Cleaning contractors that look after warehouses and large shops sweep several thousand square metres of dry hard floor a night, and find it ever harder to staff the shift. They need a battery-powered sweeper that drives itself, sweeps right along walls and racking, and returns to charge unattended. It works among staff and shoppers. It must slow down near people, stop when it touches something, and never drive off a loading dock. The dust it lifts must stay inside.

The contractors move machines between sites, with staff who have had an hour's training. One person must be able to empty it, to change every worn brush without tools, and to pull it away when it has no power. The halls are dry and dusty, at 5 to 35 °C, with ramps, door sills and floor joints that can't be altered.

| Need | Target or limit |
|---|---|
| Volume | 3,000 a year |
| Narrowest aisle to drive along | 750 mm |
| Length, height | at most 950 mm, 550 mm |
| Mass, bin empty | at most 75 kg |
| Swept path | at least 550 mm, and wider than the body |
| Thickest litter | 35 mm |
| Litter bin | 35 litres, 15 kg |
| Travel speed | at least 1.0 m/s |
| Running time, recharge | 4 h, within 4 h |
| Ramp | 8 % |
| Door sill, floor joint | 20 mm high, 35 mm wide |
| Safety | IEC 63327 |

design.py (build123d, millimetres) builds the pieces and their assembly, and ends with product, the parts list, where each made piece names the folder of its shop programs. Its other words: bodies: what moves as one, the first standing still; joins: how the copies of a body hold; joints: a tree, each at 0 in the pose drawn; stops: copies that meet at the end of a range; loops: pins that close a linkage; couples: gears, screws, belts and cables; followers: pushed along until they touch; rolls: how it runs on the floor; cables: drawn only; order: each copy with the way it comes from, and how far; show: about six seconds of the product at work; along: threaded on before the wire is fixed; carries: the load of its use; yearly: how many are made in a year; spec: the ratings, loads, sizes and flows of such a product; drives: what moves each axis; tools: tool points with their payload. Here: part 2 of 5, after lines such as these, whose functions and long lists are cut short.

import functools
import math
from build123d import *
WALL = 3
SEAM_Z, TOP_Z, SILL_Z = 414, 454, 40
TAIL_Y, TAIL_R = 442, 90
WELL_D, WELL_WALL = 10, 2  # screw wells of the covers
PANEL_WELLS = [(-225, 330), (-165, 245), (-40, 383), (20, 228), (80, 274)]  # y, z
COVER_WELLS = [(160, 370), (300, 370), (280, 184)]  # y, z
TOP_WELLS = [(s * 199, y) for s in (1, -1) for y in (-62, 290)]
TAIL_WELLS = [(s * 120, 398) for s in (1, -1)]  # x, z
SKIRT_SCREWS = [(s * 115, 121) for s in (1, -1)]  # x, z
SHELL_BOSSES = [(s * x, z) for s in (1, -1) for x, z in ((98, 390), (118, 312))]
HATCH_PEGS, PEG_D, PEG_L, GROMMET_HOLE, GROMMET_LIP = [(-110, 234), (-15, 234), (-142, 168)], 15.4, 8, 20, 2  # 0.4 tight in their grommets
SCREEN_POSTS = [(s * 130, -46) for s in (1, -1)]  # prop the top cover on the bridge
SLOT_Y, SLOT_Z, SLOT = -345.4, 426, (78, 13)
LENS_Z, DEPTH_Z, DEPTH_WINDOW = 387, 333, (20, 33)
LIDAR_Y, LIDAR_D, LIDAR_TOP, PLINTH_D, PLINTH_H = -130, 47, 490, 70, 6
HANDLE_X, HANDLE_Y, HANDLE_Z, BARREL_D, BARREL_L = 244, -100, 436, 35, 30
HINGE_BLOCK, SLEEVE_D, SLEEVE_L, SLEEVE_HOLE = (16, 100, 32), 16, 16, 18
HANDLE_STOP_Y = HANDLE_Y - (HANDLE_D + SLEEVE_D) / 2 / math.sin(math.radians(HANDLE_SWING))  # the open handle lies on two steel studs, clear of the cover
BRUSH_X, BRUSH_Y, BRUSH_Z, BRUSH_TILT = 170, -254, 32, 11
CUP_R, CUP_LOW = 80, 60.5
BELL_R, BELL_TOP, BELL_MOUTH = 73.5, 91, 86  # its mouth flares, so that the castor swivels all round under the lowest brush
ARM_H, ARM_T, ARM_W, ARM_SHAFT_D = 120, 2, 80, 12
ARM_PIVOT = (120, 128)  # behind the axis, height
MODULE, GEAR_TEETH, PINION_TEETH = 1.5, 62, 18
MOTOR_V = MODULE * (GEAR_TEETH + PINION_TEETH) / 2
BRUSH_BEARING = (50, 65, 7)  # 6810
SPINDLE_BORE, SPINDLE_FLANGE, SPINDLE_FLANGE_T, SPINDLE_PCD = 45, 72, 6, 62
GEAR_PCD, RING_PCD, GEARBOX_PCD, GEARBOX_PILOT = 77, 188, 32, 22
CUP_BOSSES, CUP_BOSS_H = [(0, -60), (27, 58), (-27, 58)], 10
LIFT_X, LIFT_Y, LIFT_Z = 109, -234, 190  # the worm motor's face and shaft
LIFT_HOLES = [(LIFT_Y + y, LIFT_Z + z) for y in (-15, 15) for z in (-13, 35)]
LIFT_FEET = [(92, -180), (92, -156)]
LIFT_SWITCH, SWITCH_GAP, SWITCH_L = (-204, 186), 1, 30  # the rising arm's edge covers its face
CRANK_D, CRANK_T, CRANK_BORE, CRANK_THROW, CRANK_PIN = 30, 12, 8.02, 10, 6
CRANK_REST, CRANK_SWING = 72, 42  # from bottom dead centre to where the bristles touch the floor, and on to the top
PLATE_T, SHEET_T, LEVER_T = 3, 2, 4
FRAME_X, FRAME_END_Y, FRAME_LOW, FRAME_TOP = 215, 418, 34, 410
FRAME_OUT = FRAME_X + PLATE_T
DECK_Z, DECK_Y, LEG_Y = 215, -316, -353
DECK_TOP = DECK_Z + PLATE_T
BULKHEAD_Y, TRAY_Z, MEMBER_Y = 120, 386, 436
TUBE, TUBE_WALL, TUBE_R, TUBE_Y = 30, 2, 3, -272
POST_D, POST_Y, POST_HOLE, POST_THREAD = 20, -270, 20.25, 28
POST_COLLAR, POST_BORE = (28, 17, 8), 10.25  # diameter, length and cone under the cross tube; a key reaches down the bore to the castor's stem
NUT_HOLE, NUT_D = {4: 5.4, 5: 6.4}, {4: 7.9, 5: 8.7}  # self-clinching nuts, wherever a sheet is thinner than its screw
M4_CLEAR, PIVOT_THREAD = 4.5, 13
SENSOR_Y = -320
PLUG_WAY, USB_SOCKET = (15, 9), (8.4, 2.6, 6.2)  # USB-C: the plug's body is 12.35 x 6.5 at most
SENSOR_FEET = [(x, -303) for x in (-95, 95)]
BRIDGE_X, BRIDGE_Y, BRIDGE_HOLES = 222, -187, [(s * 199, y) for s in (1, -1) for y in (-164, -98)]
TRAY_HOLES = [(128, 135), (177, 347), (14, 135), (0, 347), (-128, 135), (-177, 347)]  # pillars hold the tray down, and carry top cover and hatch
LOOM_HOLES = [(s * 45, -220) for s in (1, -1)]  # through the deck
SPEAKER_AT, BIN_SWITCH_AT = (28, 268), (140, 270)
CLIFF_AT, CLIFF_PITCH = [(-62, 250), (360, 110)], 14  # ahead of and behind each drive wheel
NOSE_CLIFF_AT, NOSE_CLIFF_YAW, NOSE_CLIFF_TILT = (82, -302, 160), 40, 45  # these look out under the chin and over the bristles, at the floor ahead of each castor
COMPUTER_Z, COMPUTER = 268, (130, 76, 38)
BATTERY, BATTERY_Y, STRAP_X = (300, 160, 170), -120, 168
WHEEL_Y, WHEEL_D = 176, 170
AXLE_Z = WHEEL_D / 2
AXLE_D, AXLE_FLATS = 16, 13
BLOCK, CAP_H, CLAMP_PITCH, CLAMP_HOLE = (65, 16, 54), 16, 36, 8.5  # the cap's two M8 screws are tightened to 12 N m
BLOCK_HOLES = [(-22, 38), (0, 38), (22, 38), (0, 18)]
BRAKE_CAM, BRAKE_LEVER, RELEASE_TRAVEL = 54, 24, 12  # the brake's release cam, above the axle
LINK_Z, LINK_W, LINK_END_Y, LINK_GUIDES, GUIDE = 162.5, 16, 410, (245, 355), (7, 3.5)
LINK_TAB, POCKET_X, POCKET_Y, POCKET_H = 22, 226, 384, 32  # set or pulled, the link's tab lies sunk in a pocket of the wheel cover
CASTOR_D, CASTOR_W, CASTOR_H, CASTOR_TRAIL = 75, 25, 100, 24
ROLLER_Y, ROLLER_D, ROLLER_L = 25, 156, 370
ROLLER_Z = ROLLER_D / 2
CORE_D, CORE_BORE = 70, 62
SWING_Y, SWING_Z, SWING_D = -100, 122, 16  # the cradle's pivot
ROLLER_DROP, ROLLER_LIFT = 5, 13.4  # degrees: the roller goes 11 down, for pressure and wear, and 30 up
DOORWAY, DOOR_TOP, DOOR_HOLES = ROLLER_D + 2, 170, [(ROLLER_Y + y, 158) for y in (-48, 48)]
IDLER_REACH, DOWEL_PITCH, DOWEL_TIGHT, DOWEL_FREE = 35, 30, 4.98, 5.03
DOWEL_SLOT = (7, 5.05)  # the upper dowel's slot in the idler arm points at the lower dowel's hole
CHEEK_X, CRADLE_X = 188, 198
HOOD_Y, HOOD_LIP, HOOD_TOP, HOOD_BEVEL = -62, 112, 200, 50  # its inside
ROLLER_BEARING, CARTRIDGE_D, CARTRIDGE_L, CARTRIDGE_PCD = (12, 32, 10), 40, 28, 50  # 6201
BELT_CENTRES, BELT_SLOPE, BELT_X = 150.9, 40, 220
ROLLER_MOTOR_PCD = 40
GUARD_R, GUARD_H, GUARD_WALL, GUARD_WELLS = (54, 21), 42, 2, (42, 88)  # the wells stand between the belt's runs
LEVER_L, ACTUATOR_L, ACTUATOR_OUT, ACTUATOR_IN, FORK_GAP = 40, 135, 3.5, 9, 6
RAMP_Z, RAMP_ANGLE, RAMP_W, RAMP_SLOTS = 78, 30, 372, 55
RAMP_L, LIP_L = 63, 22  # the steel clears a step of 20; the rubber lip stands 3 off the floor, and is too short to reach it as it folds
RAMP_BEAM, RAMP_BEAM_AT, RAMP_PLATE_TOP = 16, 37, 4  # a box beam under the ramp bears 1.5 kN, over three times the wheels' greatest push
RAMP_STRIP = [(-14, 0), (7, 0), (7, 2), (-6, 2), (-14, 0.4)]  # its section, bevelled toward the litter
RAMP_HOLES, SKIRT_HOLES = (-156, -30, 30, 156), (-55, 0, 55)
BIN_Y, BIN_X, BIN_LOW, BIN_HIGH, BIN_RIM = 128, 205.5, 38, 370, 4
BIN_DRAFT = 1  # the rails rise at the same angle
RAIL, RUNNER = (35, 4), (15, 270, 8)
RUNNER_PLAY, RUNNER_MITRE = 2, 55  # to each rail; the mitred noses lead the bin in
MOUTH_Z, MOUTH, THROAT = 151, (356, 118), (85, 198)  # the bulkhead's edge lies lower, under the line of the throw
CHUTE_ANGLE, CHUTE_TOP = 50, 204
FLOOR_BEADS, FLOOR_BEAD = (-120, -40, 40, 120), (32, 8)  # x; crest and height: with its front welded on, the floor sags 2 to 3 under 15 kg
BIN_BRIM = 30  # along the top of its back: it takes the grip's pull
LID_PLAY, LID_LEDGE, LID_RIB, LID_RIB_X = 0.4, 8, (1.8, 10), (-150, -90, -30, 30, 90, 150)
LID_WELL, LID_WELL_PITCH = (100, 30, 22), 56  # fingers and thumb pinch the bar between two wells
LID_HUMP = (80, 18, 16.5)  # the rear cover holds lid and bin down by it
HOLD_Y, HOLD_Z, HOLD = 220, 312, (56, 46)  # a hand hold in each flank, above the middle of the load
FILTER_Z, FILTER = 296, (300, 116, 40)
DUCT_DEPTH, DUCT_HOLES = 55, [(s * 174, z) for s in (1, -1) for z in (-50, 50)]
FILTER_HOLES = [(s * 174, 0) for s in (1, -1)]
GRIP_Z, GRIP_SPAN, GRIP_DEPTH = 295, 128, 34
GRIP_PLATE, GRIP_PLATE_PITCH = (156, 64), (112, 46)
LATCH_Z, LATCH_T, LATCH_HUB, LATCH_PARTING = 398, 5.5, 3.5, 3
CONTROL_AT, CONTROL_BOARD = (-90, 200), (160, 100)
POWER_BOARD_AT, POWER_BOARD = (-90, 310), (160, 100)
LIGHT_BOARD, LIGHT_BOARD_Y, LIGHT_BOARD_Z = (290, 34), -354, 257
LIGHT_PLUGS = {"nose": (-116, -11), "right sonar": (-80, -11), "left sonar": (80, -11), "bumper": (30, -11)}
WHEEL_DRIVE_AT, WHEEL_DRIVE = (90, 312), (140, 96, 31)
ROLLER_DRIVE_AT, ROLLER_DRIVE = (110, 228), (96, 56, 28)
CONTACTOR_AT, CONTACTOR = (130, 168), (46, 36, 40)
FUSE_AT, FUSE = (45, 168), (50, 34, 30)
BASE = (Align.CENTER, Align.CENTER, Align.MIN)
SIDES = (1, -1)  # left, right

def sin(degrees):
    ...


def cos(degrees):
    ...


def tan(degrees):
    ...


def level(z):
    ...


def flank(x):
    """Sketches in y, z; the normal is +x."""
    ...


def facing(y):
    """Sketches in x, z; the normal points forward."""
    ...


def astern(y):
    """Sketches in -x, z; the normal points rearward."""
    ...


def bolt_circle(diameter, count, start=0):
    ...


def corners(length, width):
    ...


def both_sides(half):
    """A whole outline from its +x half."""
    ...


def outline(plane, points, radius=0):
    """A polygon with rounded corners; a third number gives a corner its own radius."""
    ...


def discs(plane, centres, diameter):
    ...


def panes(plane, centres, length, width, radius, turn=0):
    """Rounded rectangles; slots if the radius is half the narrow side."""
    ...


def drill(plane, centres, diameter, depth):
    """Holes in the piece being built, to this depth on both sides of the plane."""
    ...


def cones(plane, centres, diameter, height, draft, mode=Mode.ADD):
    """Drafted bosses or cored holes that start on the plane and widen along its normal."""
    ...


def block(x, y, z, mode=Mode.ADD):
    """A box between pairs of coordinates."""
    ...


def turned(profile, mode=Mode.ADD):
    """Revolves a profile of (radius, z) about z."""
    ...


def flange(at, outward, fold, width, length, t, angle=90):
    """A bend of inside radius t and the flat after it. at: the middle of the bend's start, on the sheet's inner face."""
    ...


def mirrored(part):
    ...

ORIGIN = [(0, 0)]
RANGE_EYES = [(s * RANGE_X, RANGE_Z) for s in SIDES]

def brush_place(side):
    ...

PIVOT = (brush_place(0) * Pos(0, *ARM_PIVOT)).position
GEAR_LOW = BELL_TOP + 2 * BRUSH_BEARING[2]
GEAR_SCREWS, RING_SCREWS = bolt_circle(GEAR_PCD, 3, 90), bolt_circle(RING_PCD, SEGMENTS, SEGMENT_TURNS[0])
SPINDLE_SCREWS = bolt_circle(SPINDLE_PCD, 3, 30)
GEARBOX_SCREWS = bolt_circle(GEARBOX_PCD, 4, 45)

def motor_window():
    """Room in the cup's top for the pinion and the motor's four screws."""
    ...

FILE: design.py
def make_brush_housing():
    """The fixed cup that overlaps the bell and keeps dust and thread from the gears."""
    with BuildPart() as cup:
        turned([(0, ARM_H), (CUP_R - 1, ARM_H, 2), (CUP_R, CUP_LOW), (CUP_R - 1, CUP_LOW), (CUP_R - 2.2, CUP_LOW + 1.2), (CUP_R - 3.2, ARM_H - 2.5, 0.5), (0, ARM_H - 2.5)])
        cones(level(ARM_H - CUP_BOSS_H), CUP_BOSSES, 6, 8, 1)
        cones(level(ARM_H - CUP_BOSS_H - 1), CUP_BOSSES, 2.2, 12, 0.5, Mode.SUBTRACT)
        drill(level(ARM_H), ORIGIN, SPINDLE_FLANGE + 0.6, 3)
        extrude(motor_window(), -4, mode=Mode.SUBTRACT)
    return cup.part


def gear_outline(plane, teeth, turn, backlash=0.12):
    """Involute teeth of 20 degrees; one tooth points along turn."""
    pitch = MODULE * teeth / 2
    base, tip, root = pitch * cos(20), pitch + MODULE, pitch - 1.25 * MODULE
    involute = lambda r: math.tan(a := math.acos(min(base / r, 1))) - a
    half = lambda r: math.degrees((math.pi * MODULE / 2 - backlash) / (2 * pitch) + involute(pitch) - involute(r))
    foot, edges = max(base, root), []
    for k in range(teeth):
        at = lambda r, s, k=k: (r * cos(turn + k * 360 / teeth + s * half(r)), r * sin(turn + k * 360 / teeth + s * half(r)))
        for s in SIDES:
            edges.append(Edge.make_three_point_arc(at(foot, s), at((foot + tip) / 2, s), at(tip, s)))
            if foot > root:
                edges.append(Edge.make_line(at(root, s), at(foot, s)))
        edges += [Edge.make_line(at(tip, -1), at(tip, 1)), Edge.make_line(at(root, 1), at(root, -1, k + 1))]
    face = Face(Wire(edges))
    return plane * (face if face.normal_at().Z > 0 else -face)


GEAR_BORE, GEAR_SEAT = BRUSH_BEARING[1] - 3, [(BRUSH_BEARING[1] / 2 + 0.4, BELL_TOP), (BRUSH_BEARING[1] / 2 - 0.04, BELL_TOP + 0.6), (BRUSH_BEARING[1] / 2 - 0.04, GEAR_LOW)]  # 0.08 tight; the disc shuts the bearings in


def brush_gear_moulding():
    seat = BRUSH_BEARING[1] / 2
    with BuildPart() as gear:
        extrude(gear_outline(level(GEAR_LOW), GEAR_TEETH, 90), 8)
        cones(level(GEAR_LOW + WALL), ORIGIN, MODULE * GEAR_TEETH - 10, 6, 2, Mode.SUBTRACT)
        cones(level(BELL_TOP), ORIGIN, 2 * seat + 5.6, GEAR_LOW - BELL_TOP, 1)
        cones(level(BELL_TOP), GEAR_SCREWS, 8.4, GEAR_LOW - BELL_TOP, 1)
        turned([(0, BELL_TOP), (seat - 0.15, BELL_TOP), (seat - 0.3, GEAR_LOW), (GEAR_BORE / 2, GEAR_LOW), (GEAR_BORE / 2, GEAR_LOW + 4), (0, GEAR_LOW + 4)], Mode.SUBTRACT)
        cones(level(BELL_TOP), GEAR_SCREWS, 3.4, 13.5, -0.5, Mode.SUBTRACT)
    return gear.part


def make_brush_gear():
    with BuildPart() as gear:
        add(brush_gear_moulding())
        turned([(0, BELL_TOP), *GEAR_SEAT, (0, GEAR_LOW)], Mode.SUBTRACT)
    return gear.part


PINION_W = 12  # 1 longer than the shaft's flat, so that the end screw clamps it


def make_brush_pinion():
    with BuildPart() as pinion:
        extrude(gear_outline(Plane.XY, PINION_TEETH, 180 / PINION_TEETH - 90), PINION_W)
        with BuildSketch():  # slides on an 8 shaft with a flat of 7
            Circle(4.02)
            with Locations((7.02, 0)):
                Rectangle(8, 8, mode=Mode.SUBTRACT)
        extrude(amount=PINION_W, mode=Mode.SUBTRACT)
    return pinion.part


SPINDLE_LOW, FLANGE_LOW, RING_T = BELL_TOP - 5, ARM_H - SPINDLE_FLANGE_T, 1.5
SPINDLE_R = BRUSH_BEARING[0] / 2
SPINDLE_PROFILE = [(SPINDLE_R - 0.5, SPINDLE_LOW), (SPINDLE_R, SPINDLE_LOW + 0.5), (SPINDLE_R, GEAR_LOW), (SPINDLE_R + 1.5, GEAR_LOW), (SPINDLE_R + 1.5, FLANGE_LOW), (SPINDLE_FLANGE / 2 - 0.4, FLANGE_LOW),
                   (SPINDLE_FLANGE / 2, FLANGE_LOW + 0.4), (SPINDLE_FLANGE / 2, ARM_H)]
SPINDLE_GROOVE = (48.5, BELL_TOP - 1.6, 1.6)  # diameter, start, width


def groove(diameter, start, width, other):
    turned([(diameter / 2, start), (other / 2, start), (other / 2, start + width), (diameter / 2, start + width)], Mode.SUBTRACT)


def make_brush_spindle():  # hollow, for the castor post
    with BuildPart() as spindle:
        turned([(SPINDLE_BORE / 2, SPINDLE_LOW), *SPINDLE_PROFILE, (SPINDLE_BORE / 2, ARM_H)])
        groove(*SPINDLE_GROOVE, BRUSH_BEARING[0] + 2)
        drill(level(ARM_H), SPINDLE_SCREWS, 4, SPINDLE_FLANGE_T)
    return spindle.part


def make_brush_arm():
    inside, edge = ARM_H + ARM_T, ARM_W / 2 - 2 * ARM_T
    front, back, end = -68, ARM_PIVOT[0] - 18, ARM_PIVOT[0] + 12
    low, bent, top = ARM_PIVOT[1] - 11, inside + ARM_T + 2, ARM_PIVOT[1] + 11
    pin = (brush_place(0).inverse() * Pos(0, LIFT_Y, LIFT_Z - CRANK_THROW * cos(CRANK_REST) + CRANK_PIN / 2)).position
    ear = flank(0).shift_origin(pin).rotated((-BRUSH_TILT, 0, 0))  # level when the bristles touch the floor
    lug = [(back - 2, bent, 0), (back + 3, bent, 0), (back + 8, low), (end, low), (end, top), (back - 2, top, 0)]
    with BuildPart() as arm:
        block((-edge, edge), (front, back), (ARM_H, inside))
        for side in SIDES:
            cheek = side * (ARM_W - ARM_T) / 2
            flange((side * edge, (front + back) / 2, inside), (side, 0, 0), (0, 0, 1), back - front, top - inside - ARM_T, ARM_T)
            extrude(outline(ear.offset(cheek), [(-19, -20, 0), (16, -15, 0), (12, 7), (-19, 7)], 4), ARM_T / 2, both=True)
            extrude(outline(flank(cheek), lug, 6), ARM_T / 2, both=True)
        extrude(panes(ear, [(-4.5, -10.5)], 20, 21, 2), ARM_W, both=True, mode=Mode.SUBTRACT)  # the crank pin lifts by the window's top
        drill(Plane.YZ, [ARM_PIVOT], ARM_SHAFT_D + 0.2, ARM_W)
        drill(level(ARM_H), ORIGIN, SPINDLE_BORE + 4, 3)
        drill(level(ARM_H), [(0, MOTOR_V)], GEARBOX_PILOT + 0.2, 3)
        drill(level(ARM_H), SPINDLE_SCREWS + [(x, MOTOR_V + y) for x, y in GEARBOX_SCREWS], 4.3, 3)
        drill(level(ARM_H), CUP_BOSSES, 3.4, 3)
    return arm.part


BUSH_ROOM = 1.5  # a bush's flange and the end play
ARM_SHAFT_L = FRAME_X - LIFT_X - PLATE_T - 2 * BUSH_ROOM
SWING_SHAFT_L = 2 * (FRAME_X - BUSH_ROOM)


def tapped_hole(plane, size, pitch, depth):
    """A blind thread that runs against the plane's normal, with its tap drill and point."""
    core, deep = (size - pitch) / 2, depth + 3 * pitch
    section = Plane(plane.origin, x_dir=plane.x_dir, z_dir=-plane.y_dir)
    revolve(outline(section, [(0, 0), (size / 2, 0), (size / 2, -depth), (core, -depth), (core, -deep), (0, -deep - 0.6 * core)]), Axis(plane.origin, plane.z_dir), mode=Mode.SUBTRACT)


def pivot_shaft(diameter, length):
    with BuildPart() as shaft:
        Cylinder(diameter / 2, length, align=BASE)
        chamfer(shaft.edges().filter_by(GeomType.CIRCLE), 0.5)
        for end in (level(length), -Plane.XY):
            tapped_hole(end, 6, 1, PIVOT_THREAD)
    return shaft.part


def make_arm_shaft():
    return pivot_shaft(ARM_SHAFT_D, ARM_SHAFT_L)


@functools.cache
def make_left_lift_bracket():
    bend_z, front, back = DECK_Z - 2 * PLATE_T, LIFT_Y - 22, LIFT_Y + 23
    with BuildPart() as bracket:
        extrude(outline(flank(LIFT_X), [(front, 169), (-146, 169), (-146, bend_z, 0), (-190, bend_z, 0), (-190, bend_z - 3, 1), (-194, bend_z - 3, 1), (-194, bend_z + 3, 2), (back, bend_z + 3, 2), (back, 233), (front, 233)], 4), PLATE_T)
        flange((LIFT_X, -168, bend_z), (0, 0, 1), (-1, 0, 0), 44, 23, PLATE_T)
        drill(flank(LIFT_X), [(LIFT_Y, LIFT_Z)], 14, 4)
        drill(flank(LIFT_X), LIFT_HOLES, 4.5, 4)
        drill(flank(LIFT_X), [(PIVOT.Y, PIVOT.Z)], 10, 4)
        drill(flank(LIFT_X), [LIFT_SWITCH], 8.3, 4)
        drill(level(DECK_Z), LIFT_FEET, 5.5, 4)
    return bracket.part


def make_right_lift_bracket():
    return mirrored(make_left_lift_bracket())


def make_lift_crank():
    with BuildPart() as crank:
        Cylinder(CRANK_D / 2, CRANK_T, align=BASE)
        chamfer(crank.edges().filter_by(GeomType.CIRCLE), 0.5)
        drill(Plane.XY, ORIGIN, CRANK_BORE, CRANK_T)
        drill(Plane.XY, [(CRANK_THROW, 0)], 5, CRANK_T)
        drill(flank(-CRANK_D / 2), [(0, CRANK_T / 2)], 4, CRANK_D / 2)  # the set screw bears on the shaft's flat
    return crank.part


def pair(at, pitch, upright=False):
    return [(at[0] + s * pitch / 2 * (not upright), at[1] + s * pitch / 2 * upright) for s in SIDES]


def about(at, points):
    return [(at[0] + a, at[1] + b) for a, b in points]


EXHAUST = (BULKHEAD_Y - DUCT_DEPTH - 23, FILTER_Z - 40)
CLIFF_HOLES, SPEAKER_HOLES = [p for at in CLIFF_AT for p in pair(at, CLIFF_PITCH)], about(SPEAKER_AT, corners(42, 42))
GUIDE_HOLES = [(y, LINK_Z) for y in LINK_GUIDES]


@functools.cache
def side_plate_blank():
    bend_z, tabs = FRAME_TOP - 2 * PLATE_T, [(-178, -48), (270, 310)]
    top = [p for a, b in tabs for p in ((a, bend_z - 12, 3), (a, bend_z, 0), (b, bend_z, 0), (b, bend_z - 12, 3))]
    arch = [(100, FRAME_LOW), (100, 160, 20), (50, 207, 20), (-133, 207), (-124, 152), (SWING_Y + 13, SWING_Z + 8), (SWING_Y + 13, SWING_Z - 13), (-120, SWING_Z - 13), (-185, 165), (-185, 182)]
    with BuildPart() as plate:
        extrude(outline(flank(FRAME_X), [(-298, 182), (-298, 250), (-225, bend_z - 12), *top, (FRAME_END_Y, bend_z - 12), (FRAME_END_Y, FRAME_LOW), *arch], 6), PLATE_T)
        for a, b in tabs:
            flange((FRAME_X, (a + b) / 2, bend_z), (0, 0, 1), (-1, 0, 0), b - a, 22, PLATE_T)
        for at, size in (((-100, 324), (150, 100)), ((295, 102), (80, 76))):
            extrude(panes(flank(FRAME_X), [at], *size, 16), PLATE_T, mode=Mode.SUBTRACT)
        drill(flank(FRAME_X), [(PIVOT.Y, PIVOT.Z), (SWING_Y, SWING_Z)], 10, 4)
        drill(flank(FRAME_X), about((WHEEL_Y, AXLE_Z), BLOCK_HOLES), 6.4, 4)
        drill(flank(FRAME_X), PANEL_WELLS + COVER_WELLS + GUIDE_HOLES, NUT_HOLE[4], 4)
        drill(flank(FRAME_X), CLIFF_HOLES, 3.4, 4)
        drill(level(FRAME_TOP), TOP_WELLS, NUT_HOLE[4], 4)
        drill(level(FRAME_TOP), BRIDGE_HOLES, NUT_HOLE[5], 4)
    return plate.part


def make_left_side_plate():
    with BuildPart() as plate:
        add(side_plate_blank())
        drill(flank(FRAME_X), [SPEAKER_AT], 46, 4)
        drill(flank(FRAME_X), SPEAKER_HOLES, 3, 4)
    return plate.part


def make_right_side_plate():
    with BuildPart() as plate:
        mirror(side_plate_blank(), Plane.YZ)
        extrude(panes(flank(-FRAME_OUT), [EXHAUST], 50, 46, 5), PLATE_T, mode=Mode.SUBTRACT)
        drill(flank(-FRAME_X), HATCH_PEGS, GROMMET_HOLE, 4)
        drill(flank(-FRAME_X), [BIN_SWITCH_AT], 3, 4)
        drill(flank(-FRAME_X), about(BIN_SWITCH_AT, [(0, 10)]), 7, 4)  # the sensor looks through at the bin
    return plate.part


STRAP_HOLES = pair((0, BATTERY_Y), 2 * STRAP_X)


def make_deck():
    bend_y = LEG_Y + 2 * PLATE_T
    with BuildPart() as deck:
        extrude(outline(level(DECK_Z), both_sides([(FRAME_X - 25, DECK_Y), (FRAME_X, DECK_Y + 22), (FRAME_X, BULKHEAD_Y)]), 2), PLATE_T)
        for x, z in SKIRT_SCREWS:  # two legs reach down behind the skirts
            block((x - 10, x + 10), (bend_y, DECK_Y), (DECK_Z, DECK_TOP))
            flange((x, bend_y, DECK_Z), (0, -1, 0), (0, 0, -1), 20, DECK_Z - PLATE_T - z + 8, PLATE_T)
        for x, width in ((BRUSH_X, 50), (LIFT_X - 14, 46)):  # the brush and lift motors stand through the deck
            extrude(panes(level(DECK_Z), pair((0, -230), 2 * x), width, 58, 3), PLATE_T, mode=Mode.SUBTRACT)
        drill(level(DECK_Z), pair((0, POST_Y), 2 * BRUSH_X), 11, 4)  # for the castors' key
        drill(level(DECK_Z), LOOM_HOLES, GROMMET_HOLE, 4)
        drill(level(DECK_Z), SENSOR_FEET + STRAP_HOLES + HANGER_HOLES + both_sides(LIFT_FEET), NUT_HOLE[5], 4)
        drill(facing(LEG_Y), SKIRT_SCREWS, NUT_HOLE[4], 4)
    return deck.part


def make_leg_gusset():  # carries a knock on the bumper to the cross tube
    leg, tube, low = LEG_Y + PLATE_T, TUBE_Y - TUBE / 2, SKIRT_SCREWS[0][1] + 9
    with BuildPart() as gusset:
        extrude(outline(Plane.YZ, [(leg, low), (leg, DECK_Z - 5), (leg + 5, DECK_Z), (tube, DECK_Z), (tube, DECK_Z - 10), (leg + 22, low + 38, 12), (leg + 6, low, 3)]), PLATE_T / 2, both=True)
    return gusset.part


def make_cliff_lug():
    with BuildPart() as lug:
        extrude(outline(Plane.XY, both_sides([(13, -13, 6), (13, DECK_Z - NOSE_CLIFF_AT[2])])), PLATE_T / 2, both=True)
        drill(Plane.XY, bolt_circle(CLIFF_PITCH, 2, NOSE_CLIFF_TILT), 3.4, PLATE_T)
    return lug.part


def make_release_link():  # pulled back by its tab at the tail, it turns the cam that frees the wheel's brake
    pin_y, bend_y = WHEEL_Y - RELEASE_TRAVEL / 2, LINK_END_Y - 2 * PLATE_T
    with BuildPart() as link:
        extrude(outline(Plane.YZ, [(pin_y - 8, -LINK_W / 2, 4), (bend_y, -LINK_W / 2), (bend_y, LINK_W / 2), (pin_y - 8, LINK_W / 2, 4)]), PLATE_T)
        flange((PLATE_T, bend_y, 0), (0, 1, 0), (1, 0, 0), LINK_W, LINK_TAB, PLATE_T)
        extrude(panes(Plane.YZ, [(pin_y, 0)], 5.3, 7.5, 3), PLATE_T, mode=Mode.SUBTRACT)
        extrude(panes(Plane.YZ, [(y - RELEASE_TRAVEL / 2, 0) for y in LINK_GUIDES], GUIDE[0] + RELEASE_TRAVEL + 0.2, GUIDE[0] + 0.3, 4), PLATE_T, mode=Mode.SUBTRACT)
    return link.part


RAMP = Plane((0, BULKHEAD_Y - SHEET_T * (1 - cos(RAMP_ANGLE)), RAMP_Z - SHEET_T * sin(RAMP_ANGLE)), x_dir=(1, 0, 0), z_dir=(0, -cos(RAMP_ANGLE), sin(RAMP_ANGLE)))
RAMP_SCREWS = [(x, -12) for x in RAMP_HOLES]


def make_bulkhead():
    bend_z, back = TRAY_Z - 2 * SHEET_T, BULKHEAD_Y + SHEET_T
    seat_z, seat_l = RAMP_Z - SHEET_T / sin(RAMP_ANGLE), RAMP_BEAM_AT + RAMP_BEAM / 2 + 2 - SHEET_T / tan(RAMP_ANGLE)
    leg = [(CHEEK_X + SHEET_T, seat_z + 3), (CHEEK_X + SHEET_T, FRAME_LOW), (FRAME_X, FRAME_LOW)]  # ties each end of the ramp to a side plate
    with BuildPart() as wall:
        extrude(outline(facing(back), both_sides([(CHEEK_X, seat_z), (CHEEK_X, seat_z + 3), *leg, (FRAME_X, bend_z - 4), (190, bend_z - 4, 1), (190, bend_z)])), SHEET_T)
        flange((0, back, bend_z), (0, 0, 1), (0, 1, 0), 380, 20, SHEET_T)
        flange((0, BULKHEAD_Y, seat_z), (0, 0, -1), (0, -1, 0), 2 * CHEEK_X, seat_l, SHEET_T, RAMP_ANGLE)  # the ramp's seat, welded at both ends
        extrude(panes(facing(back), [(0, sum(THROAT) / 2)], MOUTH[0], THROAT[1] - THROAT[0], 8), SHEET_T, mode=Mode.SUBTRACT)
        extrude(panes(facing(back), [(0, FILTER_Z)], FILTER[0] + 2, FILTER[1] + 2, 4), SHEET_T, mode=Mode.SUBTRACT)
        drill(facing(back), about((0, FILTER_Z), DUCT_HOLES + FILTER_HOLES), NUT_HOLE[4], 3)
        drill(RAMP.offset(-SHEET_T), RAMP_SCREWS, NUT_HOLE[4], 3)
        drill(level(TRAY_Z), TRAY_HOLES, NUT_HOLE[4], 3)
    return wall.part


def make_rear_member():  # its ends carry a hand that lifts the tail
    bend_y = MEMBER_Y - 2 * PLATE_T
    with BuildPart() as member:
        extrude(outline(level(TRAY_Z), both_sides([(FRAME_X, 335), (FRAME_X, FRAME_END_Y - 4), (150, bend_y - 6, 4), (150, bend_y)])), -PLATE_T)
        flange((0, bend_y, TRAY_Z), (0, 1, 0), (0, 0, 1), 300, 19, PLATE_T)
        drill(level(TRAY_Z), TRAY_HOLES, NUT_HOLE[4], 4)
        drill(facing(MEMBER_Y), TAIL_WELLS, NUT_HOLE[4], 4)
        drill(facing(MEMBER_Y), [(0, LATCH_Z)], 5, 4)  # tapped, with a lock nut behind
    return member.part


POST_HOLES = pair((0, POST_Y - TUBE_Y), 2 * BRUSH_X)


def box_section(size):
    with BuildSketch(Plane.YZ) as section:
        RectangleRounded(size, size, TUBE_R)
        RectangleRounded(size - 2 * TUBE_WALL, size - 2 * TUBE_WALL, TUBE_R - TUBE_WALL, mode=Mode.SUBTRACT)
    return section.sketch


def make_ramp_beam():
    with BuildPart() as beam:
        extrude(box_section(RAMP_BEAM), CHEEK_X, both=True)
    return beam.part


def make_cross_tube():
    with BuildPart() as tube:
        extrude(box_section(TUBE), FRAME_X, both=True)
        drill(Plane.XY, POST_HOLES, POST_HOLE, TUBE)
    return tube.part


POST_L = DECK_Z - CASTOR_H
POST_FOOT = [(POST_D / 2 - 0.5, 0), (POST_D / 2, 0.5)]
POST_SEAT = POST_L - TUBE
POST_CONE = [(POST_D / 2, POST_SEAT - POST_COLLAR[1] - POST_COLLAR[2]), (POST_COLLAR[0] / 2, POST_SEAT - POST_COLLAR[1])]
POST_SPIGOT = [(POST_COLLAR[0] / 2, POST_SEAT), (POST_D / 2, POST_SEAT), (POST_D / 2, POST_L - 0.5), (POST_D / 2 - 0.5, POST_L)]


def make_castor_post():  # bears 2.1 kN at the castor's axle, three times the knock of a 20 step at 0.3 m/s
    with BuildPart() as post:
        turned([(POST_BORE / 2, 0), *POST_FOOT, *POST_CONE, *POST_SPIGOT, (POST_BORE / 2, POST_L)])
        drill(Plane.XY, ORIGIN, 12, POST_THREAD)
    return post.part


RAIL_L = FRAME_END_Y - BIN_Y - 4


def make_bin_rail():
    with BuildPart() as rail:
        Box(RAIL[0], RAIL_L, RAIL[1], align=(Align.CENTER, Align.MIN, Align.CENTER))
    return rail.part


ROD_EYE = (SWING_Y, SWING_Z + LEVER_L)
CASE_EYE = (SWING_Y - ACTUATOR_L, ROD_EYE[1])


def make_actuator_lug():
    (y, z), tube = CASE_EYE, TUBE_Y + TUBE / 2
    with BuildPart() as lug:
        extrude(outline(Plane.YZ, [(tube, DECK_Z), (y + 9, DECK_Z), (y + 9, z - 9, 8), (y - 8, z - 9, 6), (tube, DECK_Z - TUBE + 3)]), LEVER_T / 2, both=True)
        drill(Plane.YZ, [CASE_EYE], 6.2, LEVER_T)
    return lug.part

HANGER_Y = CASE_EYE[0] + 96
HANGER_HOLES = pair((0, HANGER_Y + 13), 32)


def make_actuator_hanger():  # holds the front of the actuator's tube
    bend_z, low = DECK_Z - 2 * PLATE_T, CASE_EYE[1] - 17
    with BuildPart() as hanger:
        extrude(outline(facing(HANGER_Y), both_sides([(16, low, 14), (25, bend_z - 10), (25, bend_z)])), PLATE_T)
        flange((0, HANGER_Y, bend_z), (0, 0, 1), (0, 1, 0), 50, 19, PLATE_T)
        drill(facing(HANGER_Y), [(0, CASE_EYE[1])], 22.4, 4)
        drill(level(DECK_Z), HANGER_HOLES, 5.5, 4)
    return hanger.part


def make_roller_hood():
    setback = SHEET_T * tan(22.5)
    start, slope = Vector(0, HOOD_Y + HOOD_BEVEL + setback, HOOD_TOP), Vector(0, -1, -1).normalized()
    with BuildPart() as hood:
        block((-CHEEK_X, CHEEK_X), (start.Y, BULKHEAD_Y), (HOOD_TOP, HOOD_TOP + SHEET_T))
        flange(start, (0, -1, 0), (0, 0, -1), 2 * CHEEK_X, HOOD_BEVEL / cos(45) - 2 * setback, SHEET_T, 45)
        flange(Vector(0, HOOD_Y, HOOD_TOP - HOOD_BEVEL) - slope * setback, slope, (0, 1, -1), 2 * CHEEK_X, HOOD_TOP - HOOD_BEVEL - HOOD_LIP - setback, SHEET_T, 45)
    return hood.part


def swung(y, z, angle):
    """Where a point of the roller's cradle lies once it is lifted by angle."""
    dy, dz = y - SWING_Y, z - SWING_Z
    return SWING_Y + dy * cos(angle) - dz * sin(angle), SWING_Z + dy * sin(angle) + dz * cos(angle)


SKIRT_Z = 32
SKIRT_FIXINGS = [(ROLLER_Y + y, SKIRT_Z) for y in SKIRT_HOLES]


CHEEK_LOW = 25
CHEEK = [(HOOD_Y - 10, CHEEK_LOW), (HOOD_Y - 10, HOOD_TOP - HOOD_BEVEL - 6), (HOOD_Y + HOOD_BEVEL + 1, HOOD_TOP + 5), (BULKHEAD_Y, HOOD_TOP + 5, 1), (BULKHEAD_Y, CHEEK_LOW)]


def end_wall(points, holes=()):
    """An end of the roller's chamber, with the slot in which a cartridge rises and the nuts for a skirt."""
    low, high = (Vector(swung(ROLLER_Y, ROLLER_Z, angle)) for angle in (-ROLLER_DROP, ROLLER_LIFT))
    with BuildPart() as wall:
        extrude(outline(Plane.YZ, points, 6), SHEET_T / 2, both=True)
        with BuildSketch(Plane.YZ):
            SlotCenterPoint((low + high) / 2, high, CARTRIDGE_D + 6)
        extrude(amount=SHEET_T, both=True, mode=Mode.SUBTRACT)
        drill(Plane.YZ, SKIRT_FIXINGS, NUT_HOLE[4], 3)
        if holes:
            drill(Plane.YZ, holes, M4_CLEAR, 3)
    return wall.part


def make_roller_cheek():
    return end_wall(CHEEK)


def make_roller_door():  # comes off by hand after the idler arm, and the roller slides out
    half = DOORWAY / 2 + 4
    return end_wall([(ROLLER_Y + y, *rest) for y, *rest in both_sides([(half, CHEEK_LOW), (half, ROLLER_Z + 12), (half - 22, DOOR_TOP, 12)])], DOOR_HOLES)


def make_door_frame():
    with BuildPart() as frame:
        extrude(outline(Plane.YZ, CHEEK, 6), SHEET_T / 2, both=True)
        extrude(panes(Plane.YZ, [(ROLLER_Y, 0)], DOORWAY, 2 * ROLLER_Z + DOORWAY, DOORWAY), SHEET_T, both=True, mode=Mode.SUBTRACT)
        drill(Plane.YZ, DOOR_HOLES, NUT_HOLE[4], 3)
    return frame.part


def make_battery_tray():
    edge = BATTERY[1] / 2 + 1 - PLATE_T
    with BuildPart() as tray:
        Box(BATTERY[0] - 10, 2 * edge, PLATE_T, align=BASE)
        for s in SIDES:
            flange((0, s * edge, PLATE_T), (0, s, 0), (0, 0, 1), BATTERY[0] - 10, 18, PLATE_T)
        extrude(panes(Plane.XY, ORIGIN, 214, 134, 6), PLATE_T, mode=Mode.SUBTRACT)
    return tray.part


BATTERY_TOP = DECK_TOP + PLATE_T + BATTERY[2]


def make_battery_strap():
    inside, top = BATTERY[0] / 2 + 1, BATTERY_TOP - DECK_TOP + 3
    with BuildPart() as strap:
        block((SHEET_T - inside, inside - SHEET_T), (-15, 15), (top, top + SHEET_T))
        for s in SIDES:
            flange((s * (inside - SHEET_T), 0, top), (s, 0, 0), (0, 0, -1), 30, top - 3 * SHEET_T, SHEET_T)
            flange((s * (inside + SHEET_T), 0, 2 * SHEET_T), (0, 0, -1), (s, 0, 0), 30, 22, SHEET_T)
        drill(Plane.XY, pair((0, 0), 2 * STRAP_X), 6.2, 3)
    return strap.part


def make_battery_pad():  # squeezed from 4 to 3
    with BuildPart() as pad:
        extrude(panes(Plane.XY, ORIGIN, 260, 26, 3), 4)
    return pad.part


STEREO_HOLES, LENS_HOLES, DEPTH_HOLES, RANGE_HOLES = pair((0, 0), 60), pair((0, 0), 22), pair((0, 0), 32, True), pair((0, 7), 24)
COMPUTER_HOLES = corners(COMPUTER[0] - 14, COMPUTER[1] - 14)
SENSOR_HOLES = [*about((0, SLOT_Z), STEREO_HOLES), *about((0, LENS_Z), LENS_HOLES), *about((0, DEPTH_Z), DEPTH_HOLES), *[p for eye in RANGE_EYES for p in about(eye, RANGE_HOLES)]]
NOSE_LEAD = about((0, LIGHT_BOARD_Z), [LIGHT_PLUGS["nose"]])[0]
RANGE_SOCKET = [(0, 5)]
SENSOR_PLUGS = [(0, SLOT_Z), (0, LENS_Z), (0, DEPTH_Z), *[p for eye in RANGE_EYES for p in about(eye, RANGE_SOCKET)]]


def make_sensor_frame():
    bend_z, back = DECK_TOP + 2 * SHEET_T, SENSOR_Y + SHEET_T
    with BuildPart() as frame:
        extrude(outline(facing(back), both_sides([(132, bend_z, 0), (132, bend_z + 4, 1), (136, bend_z + 4, 1), (136, 206), (196, 206), (196, 240), (112, 400), (44, 408), (44, SLOT_Z + 9)]), 4), SHEET_T)
        flange((0, back, bend_z), (0, 0, -1), (0, 1, 0), 264, 22, SHEET_T)
        drill(facing(back), SHELL_BOSSES, 4.8, 3)
        drill(facing(back), SENSOR_HOLES + about((0, COMPUTER_Z), COMPUTER_HOLES), 3.4, 3)
        for x, z in SENSOR_PLUGS:
            extrude(panes(facing(back), [(x, z)], *PLUG_WAY, 2, 90 * (z == LENS_Z)), SHEET_T, mode=Mode.SUBTRACT)
        drill(facing(back), [NOSE_LEAD], 20, 3)
        drill(facing(back), pair((0, 354), 124), 52, 3)
        drill(level(DECK_TOP), SENSOR_FEET, 5.5, 3)
    return frame.part


LIDAR_HOLES = corners(44, 44)
BRIDGE_TOP = FRAME_TOP + LEVER_T


def make_bridge():  # carries the lidar, both hinge blocks and, on two ears, the top cover
    back, end, (x, y) = LIDAR_Y + 30, BRIDGE_Y + HINGE_BLOCK[1] + 4, SCREEN_POSTS[0]
    ear = [(x + 16, back), (x + 16, y + 10), (x - 16, y + 10), (x - 34, back)]
    with BuildPart() as bridge:
        extrude(outline(level(FRAME_TOP), both_sides([(BRIDGE_X, BRIDGE_Y - 4), (BRIDGE_X, end), (BRIDGE_X - 36, end), (BRIDGE_X - 36, back), *ear]), 4), LEVER_T)
        extrude(panes(level(FRAME_TOP), pair((0, -145), 220), 130, 40, 20), LEVER_T, mode=Mode.SUBTRACT)
        drill(level(FRAME_TOP), BRIDGE_HOLES, 5.5, 5)
        drill(level(FRAME_TOP), about((0, LIDAR_Y), LIDAR_HOLES), 4.5, 5)
    return bridge.part


HINGE_THREADS = [(y - BRIDGE_Y, HANDLE_Z - BRIDGE_TOP, size) for y, size in ((HANDLE_Y, 8), (HANDLE_STOP_Y, 10))]


def make_hinge_block():  # holds a pivot and its stop
    with BuildPart() as hinge:
        Box(*HINGE_BLOCK, align=(Align.CENTER, Align.MIN, Align.CENTER))
        for y, z, size in HINGE_THREADS:
            drill(Plane.YZ, [(y, z - HINGE_BLOCK[2] / 2)], size, HINGE_BLOCK[0])
    return hinge.part


def board_holes(size):
    return corners(size[0] - 10, size[1] - 10)


TRAY_TOP = TRAY_Z + SHEET_T
STANDOFFS = about(CONTROL_AT, board_holes(CONTROL_BOARD)) + about(POWER_BOARD_AT, board_holes(POWER_BOARD))
UNIT_HOLES = [p for at, size in ((WHEEL_DRIVE_AT, WHEEL_DRIVE), (ROLLER_DRIVE_AT, ROLLER_DRIVE), (CONTACTOR_AT, CONTACTOR), (FUSE_AT, FUSE)) for p in pair(at, size[0] + 12)]


def make_electronics_tray():  # a closed floor between the boards and the bin's bay
    edge, front, back = 184, BULKHEAD_Y + 4, FRAME_END_Y - 2
    with BuildPart() as tray:
        block((-edge, edge), (front, back), (TRAY_Z, TRAY_TOP))
        for s in SIDES:
            flange((s * edge, (front + back) / 2, TRAY_TOP), (s, 0, 0), (0, 0, 1), back - front, 12, SHEET_T)
        drill(level(TRAY_Z), TRAY_HOLES, M4_CLEAR, 3)
        drill(level(TRAY_Z), STANDOFFS, 4.2, 3)
        drill(level(TRAY_Z), UNIT_HOLES, NUT_HOLE[4], 3)
    return tray.part


BLOCK_LOW = 0.5 - AXLE_FLATS / 2  # the cap bears on the axle's flat and stays 0.5 off the block
NOTCH_W, CLAMP_THREAD = AXLE_D + 0.1, 20


def make_axle_block():
    with BuildPart() as seat:
        with Locations((0, 0, BLOCK_LOW)):
            Box(*BLOCK, align=BASE)
        Box(NOTCH_W, BLOCK[1], AXLE_FLATS, mode=Mode.SUBTRACT)
        drill(Plane.XZ, BLOCK_HOLES, 6, BLOCK[1])
        for x, _ in pair((0, 0), CLAMP_PITCH):
            tapped_hole(Plane((x, 0, BLOCK_LOW), z_dir=(0, 0, -1)), 8, 1.25, CLAMP_THREAD)
    return seat.part


def make_axle_cap():
    with BuildPart() as cap:
        Box(*BLOCK[:2], CAP_H)
        drill(Plane.XY, pair((0, 0), CLAMP_PITCH), CLAMP_HOLE, CAP_H)
    return cap.part


# ======== Roller and its cradle
ROLLER_MOTOR_AT = (ROLLER_Y - BELT_CENTRES * cos(BELT_SLOPE), ROLLER_Z + BELT_CENTRES * sin(BELT_SLOPE))
CARTRIDGE_SCREWS, ROLLER_MOTOR_SCREWS = bolt_circle(CARTRIDGE_PCD, 3, 90), bolt_circle(ROLLER_MOTOR_PCD, 4, -BELT_SLOPE)  # a key passes beside the belt
GUARD_HOLES = about(ROLLER_MOTOR_AT, [(reach * cos(BELT_SLOPE), -reach * sin(BELT_SLOPE)) for reach in GUARD_WELLS])
IDLER_SLOPE = math.degrees(math.atan2(ROLLER_Z - SWING_Z, ROLLER_Y - SWING_Y))
IDLER_SCREW = (SWING_Y + IDLER_REACH * cos(IDLER_SLOPE), SWING_Z + IDLER_REACH * sin(IDLER_SLOPE))
IDLER_DOWELS = about(IDLER_SCREW, bolt_circle(DOWEL_PITCH, 2, IDLER_SLOPE - 90))  # lower, upper


def round_link(eyes, plane=Plane.YZ):
    """The outline that a band makes round circles of (y, z, radius), given anticlockwise."""
    with BuildSketch(plane) as link:
        points = []
        for (y0, z0, r0), (y1, z1, r1) in zip(eyes, eyes[1:] + eyes[:1]):
            out = math.degrees(math.atan2(z1 - z0, y1 - y0) - math.acos((r0 - r1) / math.hypot(y1 - y0, z1 - z0)))
            points += [(y0 + r0 * cos(out), z0 + r0 * sin(out)), (y1 + r1 * cos(out), z1 + r1 * sin(out))]
        with BuildLine():
            for k in range(0, len(points), 2):
                run = Line(points[k], points[k + 1])
                TangentArc(points[k + 1], points[(k + 2) % len(points)], tangent=run % 1)
        make_face()
    return link.sketch


def cartridge_eye():
    drill(Plane.YZ, [(ROLLER_Y, ROLLER_Z)], CARTRIDGE_D + 0.3, LEVER_T)
    drill(Plane.YZ, about((ROLLER_Y, ROLLER_Z), CARTRIDGE_SCREWS), 4, LEVER_T)


def make_drive_arm():  # the back of the belt's case; its slots tension the belt
    with BuildPart() as arm:
        extrude(round_link([(SWING_Y, SWING_Z, 15), (ROLLER_Y, ROLLER_Z, GUARD_R[0] + 1), (*ROLLER_MOTOR_AT, 30)]), LEVER_T / 2, both=True)
        drill(Plane.YZ, GUARD_HOLES, 4, LEVER_T)
        drill(Plane.YZ, [(SWING_Y, SWING_Z)], SWING_D + 0.2, LEVER_T)
        cartridge_eye()
        extrude(panes(Plane.YZ, [ROLLER_MOTOR_AT], 25.4, 22.4, 12, -BELT_SLOPE), LEVER_T, both=True, mode=Mode.SUBTRACT)
        extrude(panes(Plane.YZ, about(ROLLER_MOTOR_AT, ROLLER_MOTOR_SCREWS), 7.4, 4.4, 3, -BELT_SLOPE), LEVER_T, both=True, mode=Mode.SUBTRACT)
    return arm.part


def make_idler_lever():
    with BuildPart() as lever:
        extrude(round_link([(SWING_Y, SWING_Z, 15), *[(*at, 9) for at in IDLER_DOWELS]]), LEVER_T / 2, both=True)
        drill(Plane.YZ, [(SWING_Y, SWING_Z)], SWING_D + 0.2, LEVER_T)
        drill(Plane.YZ, IDLER_DOWELS, DOWEL_TIGHT, LEVER_T)
        drill(Plane.YZ, [IDLER_SCREW], NUT_HOLE[5], LEVER_T)
    return lever.part


def idler_arm_blank():
    with BuildPart() as blank:
        extrude(round_link([*[(*at, 9) for at in IDLER_DOWELS[::-1]], (ROLLER_Y, ROLLER_Z, 31)]), LEVER_T / 2, both=True)
        drill(Plane.YZ, [IDLER_SCREW], 5.5, LEVER_T)
        cartridge_eye()
    return blank.part


def make_idler_arm():  # two dowels, in a hole and a slot, bring it back level, and one thumb screw holds it
    hole, slot = IDLER_DOWELS
    with BuildPart() as arm:
        add(idler_arm_blank())
        drill(Plane.YZ, [hole], DOWEL_FREE, LEVER_T)
        extrude(panes(Plane.YZ, [slot], *DOWEL_SLOT, DOWEL_SLOT[1] / 2, IDLER_SLOPE + 90), LEVER_T, both=True, mode=Mode.SUBTRACT)
    return arm.part


def make_cradle_shaft():
    return pivot_shaft(SWING_D, SWING_SHAFT_L)


def make_cradle_lever():  # the actuator's pin is the stop that sets the bristles' contact, and the window lets the roller ride up from it
    y, z = ROD_EYE
    with BuildPart() as lever:
        extrude(round_link([(SWING_Y, SWING_Z, 14), (y + 13, z, 10), (y + 3, z, 10)]), LEVER_T / 2, both=True)
        drill(Plane.YZ, [(SWING_Y, SWING_Z)], SWING_D + 0.2, LEVER_T)
        extrude(panes(Plane.YZ, [(y + 7, z - 1)], 20, 11, 2), LEVER_T, both=True, mode=Mode.SUBTRACT)
    return lever.part


# A cartridge and its stub shaft are drawn along z, outward from the arm's outer face
CARTRIDGE_IN, CARTRIDGE_FLANGE = 4 - CARTRIDGE_L, (60, 4)
BEARINGS_IN = CARTRIDGE_IN + 3
BEARINGS_OUT = BEARINGS_IN + 2 * ROLLER_BEARING[2]
CARTRIDGE_OUTSIDE = [(CARTRIDGE_D / 2 - 0.8, CARTRIDGE_IN), (CARTRIDGE_D / 2, CARTRIDGE_IN + 0.8), (CARTRIDGE_D / 2, 0), (CARTRIDGE_FLANGE[0] / 2, 0), (CARTRIDGE_FLANGE[0] / 2, CARTRIDGE_FLANGE[1])]
CARTRIDGE_INSIDE = [(16.6, CARTRIDGE_FLANGE[1]), (16, CARTRIDGE_FLANGE[1] - 0.6), (16, BEARINGS_IN), (13.5, BEARINGS_IN), (13.5, CARTRIDGE_IN)]
CARTRIDGE_GROOVE, STUB_GROOVE = (33.7, BEARINGS_OUT, 1.3), (11.5, BEARINGS_OUT, 1.1)  # DIN 472 32 and DIN 471 12
STUB_IN, DRIVE_PIN_AT, DRIVE_STUB_OUT, IDLER_STUB_OUT = -52, -34, 38, 3
FLAT_AT, FLAT_W, FLAT_R = 32.5, 8, 5  # for the pulley's set screw
IDLER_PIN_AT = DRIVE_PIN_AT + 1  # the roller has 1 of end play
STUB_SEAT = ROLLER_BEARING[0] + 0.01  # tight in the inner rings, which turn; beyond the groove, bearings and pulley slide on


def make_bearing_cartridge():
    with BuildPart() as cartridge:
        turned(CARTRIDGE_OUTSIDE + CARTRIDGE_INSIDE)
        groove(*CARTRIDGE_GROOVE, 30)
        drill(Plane.XY, CARTRIDGE_SCREWS, M4_CLEAR, 5)
    return cartridge.part


def stub_profile(out):
    return [(5.5, out), (6, out - 0.5), (6, BEARINGS_OUT + STUB_GROOVE[2]), (STUB_SEAT / 2, BEARINGS_OUT), (STUB_SEAT / 2, BEARINGS_IN),
            (8, BEARINGS_IN), (8, CARTRIDGE_IN - 1), (9.95, CARTRIDGE_IN - 1), (9.95, STUB_IN + 1), (8.95, STUB_IN)]


def stub_shaft(out, pin_at):
    with BuildPart() as shaft:
        turned([(0, out), *stub_profile(out), (0, STUB_IN)])
        groove(*STUB_GROOVE, 14)
        drill(Plane.YZ, [(0, pin_at)], DOWEL_TIGHT, 12)
    return shaft.part


def make_drive_stub():
    with BuildPart() as shaft:
        add(stub_shaft(DRIVE_STUB_OUT, DRIVE_PIN_AT))
        block((FLAT_R, 7), (-6, 6), (FLAT_AT - FLAT_W / 2, FLAT_AT + FLAT_W / 2), Mode.SUBTRACT)
    return shaft.part


def make_idler_stub():
    return stub_shaft(IDLER_STUB_OUT, IDLER_PIN_AT)


INSERT_RIM, INSERT_NOTCH = 10, 14
INSERT_AT, INSERT_KEYS = DRIVE_PIN_AT - 2.5 - INSERT_NOTCH, pair((0, 0), CORE_BORE)


def make_roller_insert():  # a ribbed wheel with two drive lugs and two keys
    with BuildPart() as insert:
        turned([(10.1, 0), (CORE_BORE / 2 - 0.6, 0), (CORE_BORE / 2, 6), (CORE_BORE / 2 + 0.04, INSERT_RIM), (CORE_BORE / 2 - 2.2, INSERT_RIM), (CORE_BORE / 2 - 2.6, 2.5), (13.8, 2.5), (13.5, 22), (10.9, 22), (10.3, 21)])
        extrude(panes(level(INSERT_RIM), INSERT_KEYS, 3.6, 3, 0.6), -INSERT_RIM, taper=1)
        for turn in range(22, 360, 45):
            extrude(panes(level(2.5).rotated((0, 0, turn)), [(21.2, 0)], 16.4, 1.9, 0.4), 7, taper=1)
        extrude(outline(Plane.YZ, both_sides([(2.6, INSERT_NOTCH), (2.7, 20), (3.8, 22.1)])), 15, both=True, mode=Mode.SUBTRACT)
    return insert.part


def make_roller_brush():
    """A tube with eight chevron rows of tufts, as the brush maker delivers it."""
    with BuildPart() as roller:
        Cylinder(CORE_D / 2, ROLLER_L)
        Cylinder(CORE_BORE / 2 - 1.5, ROLLER_L, mode=Mode.SUBTRACT)
        for s in SIDES:  # each insert seats on a step, in two keyways
            step = level(s * (CRADLE_X + LEVER_T + INSERT_AT))
            extrude(discs(step, ORIGIN, CORE_BORE), s * 40, mode=Mode.SUBTRACT)
            extrude(panes(step, INSERT_KEYS, 4, 3.3, 0.5), s * 40, mode=Mode.SUBTRACT)
        with Locations(*[Rot(0, 0, 45 * row + 2 * abs(k) + 7) * Location((CORE_D / 2 - 2, 0, 12.8 * k), (0, 90, 0)) for row in range(8) for k in range(-14, 15)]):
            Cone(3, 5.5, (ROLLER_D - CORE_D) / 2 + 1.7, align=BASE)
    return roller.part


def make_ramp_plate():  # its edge meets what the bumper passes over, and is changed with the flaps' four screws
    with BuildPart() as plate:
        extrude(panes(Plane.XY, [(0, -(RAMP_L + RAMP_PLATE_TOP) / 2)], RAMP_W, RAMP_L - RAMP_PLATE_TOP, 2), -SHEET_T)
        drill(Plane.XY, RAMP_SCREWS, M4_CLEAR, 3)
    return plate.part


FLAP_W = RAMP_W / 2 - 2


def make_ramp_flap():
    with BuildPart() as flap:
        extrude(panes(Plane.XY, [(0, -(RAMP_L + LIP_L) / 2)], FLAP_W, RAMP_L + LIP_L, 2), 3)
        extrude(panes(Plane.XY, [(x, -RAMP_SLOTS) for x in range(-75, 76, 25)], 17, 7, 2), 3, mode=Mode.SUBTRACT)  # they soften the lip's root; the steel behind shuts them
        drill(Plane.XY, [(x - RAMP_W / 4, y) for x, y in RAMP_SCREWS[2:]], 4.5, 3)
    return flap.part


RAMP_STRIP_L = 2 * RAMP_HOLES[-1] + 36


def make_ramp_strip():
    with BuildPart() as strip:
        extrude(outline(Plane.YZ, RAMP_STRIP), RAMP_STRIP_L / 2, both=True)
        drill(Plane.XY, [(x, 0) for x in RAMP_HOLES], M4_CLEAR, 3)
    return strip.part


def make_skirt_strip():
    with BuildPart() as strip:
        extrude(panes(Plane.XY, ORIGIN, 2 * SKIRT_HOLES[-1] + 36, 14, 3), SHEET_T)
        drill(Plane.XY, [(x, 0) for x in SKIRT_HOLES], M4_CLEAR, 3)
    return strip.part


def make_side_skirt():
    with BuildPart() as skirt:
        extrude(outline(Plane.XY, both_sides([(80, 2 - SKIRT_Z), (88, -10), (88, 7)]), 3), 2)
        drill(Plane.XY, [(x, 0) for x in SKIRT_HOLES], 4.5, 3)
    return skirt.part


def guard_body(depth):
    """The belt's case, this far under its skin; drawn along z, outward from the arm's outer face."""
    eyes = [(ROLLER_Y, ROLLER_Z, GUARD_R[0] - depth), (*ROLLER_MOTOR_AT, GUARD_R[1] - depth)]
    with BuildPart() as body:
        extrude(round_link(eyes, Plane.XY), GUARD_H - depth, taper=1.5)
        fillet(body.edges().group_by(Axis.Z)[-1], 4 - depth)
        cones(level(GUARD_WALL - depth), GUARD_HOLES, WELL_D + 2 * depth, GUARD_H, 1.5, Mode.SUBTRACT)
    return body.part


def guard_relief():
    """Room under the rim for the motor's screws."""
    with BuildPart() as relief:
        extrude(discs(Plane.XY, [ROLLER_MOTOR_AT], ROLLER_MOTOR_PCD + 14), 3, taper=10)
    return relief.part


def make_belt_guard():  # rides with the cradle, and keeps litter and fingers from the belt
    outside, inside, relief = guard_body(0), guard_body(GUARD_WALL), guard_relief()
    with BuildPart() as guard:
        add(outside)
        add([inside, relief], mode=Mode.SUBTRACT)
        cones(Plane.XY, GUARD_HOLES, M4_CLEAR, GUARD_WALL, 1, Mode.SUBTRACT)
    return guard.part


BIN_Z, BIN_SIZE, BIN_END = (BIN_LOW + BIN_HIGH) / 2, (2 * BIN_X, BIN_HIGH - BIN_LOW), TAIL_Y
GRIP_Y = BIN_END - GRIP_DEPTH
GRIP_D, GRIP_R, GRIP_RISE, GRIP_THREAD = 10, 15, GRIP_DEPTH + WALL + 2, 12
GRIP_PLATE_HOLES = corners(*GRIP_PLATE_PITCH)
BIN_L, BIN_WAY = BIN_END - BIN_Y - WALL, [0, cos(BIN_DRAFT), sin(BIN_DRAFT)]
TONGUE_X = BIN_X - WALL - 0.3
BIN_TOP = Plane(Location((0, BIN_Y + WALL, BIN_HIGH - WALL), (-BIN_DRAFT, 0, 0)))  # the tub's open edge, on which the lid lies


def bin_body(depth):
    crest, high = FLOOR_BEAD[0] / 2 + depth * tan(22.5), FLOOR_BEAD[1] + depth
    bead = both_sides([(crest + high + 2, -2), (crest, high, 3 + depth)])
    with BuildPart() as body:
        extrude(panes(astern(BIN_Y + WALL), [(0, BIN_Z + 20)], BIN_SIZE[0] - 2 * depth, BIN_SIZE[1] + 40 - 2 * depth, 16 - depth), BIN_L - depth, taper=BIN_DRAFT)
        fillet(body.faces().sort_by(Axis.Y)[-1].edges(), 8 - depth)
        extrude(panes(facing(BIN_END + 1), [(0, GRIP_Z)], GRIP_SPAN + 48 + 2 * depth, 84 + 2 * depth, 20 + depth), GRIP_DEPTH + 1 + depth, taper=8, mode=Mode.SUBTRACT)
        extrude(panes(facing(BIN_END + 1), [(0, z) for z in (100, 150, 200)], 320 + 2 * depth, 20 + 2 * depth, 8 + depth), 5 + depth, taper=25, mode=Mode.SUBTRACT)  # stiffening beads
        extrude(panes(facing(BIN_END + 1), pair((0, HOLD_Z), 2 * BIN_X), *[size + 2 * depth for size in HOLD], 10 + depth), BIN_END + 1 - HOLD_Y + depth, taper=BIN_DRAFT, mode=Mode.SUBTRACT)
        for x in FLOOR_BEADS:
            extrude(outline(astern(BIN_Y).shift_origin((x, BIN_Y, BIN_LOW)), bead), BIN_L + 2 * WALL, dir=BIN_WAY, mode=Mode.SUBTRACT)
    return body.part


def bin_rim(y):
    return outline(astern(y), both_sides([(BIN_X + BIN_RIM, BIN_LOW + 0.1, 22), (BIN_X + BIN_RIM, BIN_HIGH + BIN_RIM, 6)]))


def bin_room():
    with BuildPart() as room:
        add(bin_body(WALL))
        extrude(panes(BIN_TOP.offset(-WALL), [(0, BIN_L)], 2 * BIN_X, 2 * BIN_BRIM, 1), 2 * WALL, mode=Mode.SUBTRACT)
        split(bisect_by=BIN_TOP, keep=Keep.BOTTOM)
    return room.part


def make_bin():
    with BuildPart() as tub:
        extrude(bin_rim(BIN_Y + WALL), WALL)
        block((20 - BIN_X, BIN_X - 20), (BIN_Y, BIN_END), (0, TOP_Z), Mode.SUBTRACT)
        add(bin_body(0))
        split(bisect_by=BIN_TOP, keep=Keep.BOTTOM)
        add(bin_room(), mode=Mode.SUBTRACT)
        drill(facing(GRIP_Y), pair((0, GRIP_Z), GRIP_SPAN), GRIP_D + 0.6, 4)
        drill(facing(GRIP_Y), about((0, GRIP_Z), GRIP_PLATE_HOLES), 4.8, 4)
    return tub.part


SILL = MOUTH_Z - MOUTH[1] / 2
CHUTE_L = (CHUTE_TOP - SILL) / tan(CHUTE_ANGLE)


def chute_body(wall):
    """The wedge that rises behind the mouth and is open on top: its room, or with wall its outside."""
    half, drop, lip = MOUTH[0] / 2 + wall, wall / cos(CHUTE_ANGLE), BIN_Y + CHUTE_L
    end = [(lip + wall * sin(CHUTE_ANGLE), CHUTE_TOP - wall * cos(CHUTE_ANGLE))] if wall else []
    with BuildPart() as body:
        extrude(outline(Plane.YZ, [(BIN_Y, SILL - drop), *end, (lip, CHUTE_TOP), (BIN_Y, SILL + MOUTH[1])]), half, both=True)
        extrude(outline(Plane.XY, both_sides([(half, BIN_Y), (half - 2 * CHUTE_L * tan(2), lip + CHUTE_L)])), BIN_HIGH, mode=Mode.INTERSECT)
    return body.part


def make_bin_front():  # welded to the tub's floor and flanks, so that the bin is tight up to the chute's lip
    back = astern(BIN_Y + WALL)
    with BuildPart() as front:
        extrude(bin_rim(BIN_Y), WALL)
        extrude(panes(back, pair((0, BIN_Z), 2 * TONGUE_X - 2), 2, BIN_SIZE[1] - 40, 0.6), WALL, taper=5)  # two tongues locate it in the tub
        extrude(panes(back, [(0, BIN_TOP.origin.Z - 1)], 2 * TONGUE_X, 2, 0.6), LID_LEDGE, taper=BIN_DRAFT)  # the ledge under the lid
        add(chute_body(WALL))
        add(chute_body(0), mode=Mode.SUBTRACT)
        extrude(panes(astern(BIN_Y), [(x, FILTER_Z) for x in range(-135, 136, 18)], 12, FILTER[1] - 10, 6), WALL, mode=Mode.SUBTRACT)  # keeps leaves off the filter
    return front.part


LID_WELLS = pair((0, BIN_L / 2), LID_WELL_PITCH, True)


def lid_outline(inset, front, back):
    """The tub's open edge, drawn in at the flanks, the front and the back."""
    half = lambda y: BIN_X - y * tan(BIN_DRAFT) - inset
    return outline(Plane.XY, both_sides([(half(front), front, 1.5), (half(BIN_L - back), BIN_L - back, 8 - inset)]))


def lid_wells(depth):
    with BuildPart() as pits:
        extrude(panes(level(WALL - depth), LID_WELLS, LID_WELL[0] + 2 * depth, LID_WELL[1] + 2 * depth, 10 + depth), -LID_WELL[2], taper=3)
    return pits.part


def lid_hump(depth):
    length, width, height = LID_HUMP
    with BuildPart() as hump:
        extrude(panes(level(WALL - depth), [(0, BIN_L - 0.6 - width / 2)], length - 2 * depth, width - 2 * depth, 6 - depth), height, taper=2)
    return hump.part


def make_bin_lid():  # lifts off with one hand once the bin is out; at work the blower draws it tight
    rib, deep = LID_RIB
    inset, front, back = (size + LID_PLAY for size in (WALL, LID_LEDGE, BIN_BRIM))
    with BuildPart() as lid:
        extrude(lid_outline(inset, front, back), -deep, taper=3)  # a tongue runs all round inside the tub
        extrude(lid_outline(inset + rib, front + rib, back + rib), -deep, taper=-0.6, mode=Mode.SUBTRACT)
        extrude(panes(Plane.XY, [(x, (BIN_L - back + front) / 2) for x in LID_RIB_X], rib, BIN_L - back - front - rib, 0.4), 1 - deep, taper=1)
        extrude(lid_outline(LID_PLAY, LID_PLAY, LID_PLAY), WALL)
        add([lid_wells(WALL), lid_hump(0)])
        add([lid_wells(0), lid_hump(WALL)], mode=Mode.SUBTRACT)
    return lid.part


def make_bin_runner():  # guides the bin between the rails, and is its foot when it is set down
    width, length, height = RUNNER
    nose = width / 2 * tan(RUNNER_MITRE)
    with BuildPart() as runner:
        extrude(outline(Plane.XY, [(-width / 2, -nose), (width / 2, nose), (width / 2, length), (-width / 2, length)]), height / 2, both=True)
    return runner.part


def make_bin_grip():
    with BuildPart() as grip:
        with BuildLine(Plane.XZ) as path:
            FilletPolyline(*both_sides([(GRIP_SPAN / 2, 0), (GRIP_SPAN / 2, GRIP_RISE)]), radius=GRIP_R)
        sweep(discs(Plane.XY, [(GRIP_SPAN / 2, 0)], GRIP_D), path.wire())
        for x, _ in pair((0, 0), GRIP_SPAN):
            tapped_hole(Plane((x, 0, 0), z_dir=(0, 0, -1)), 5, 0.8, GRIP_THREAD)
    return grip.part
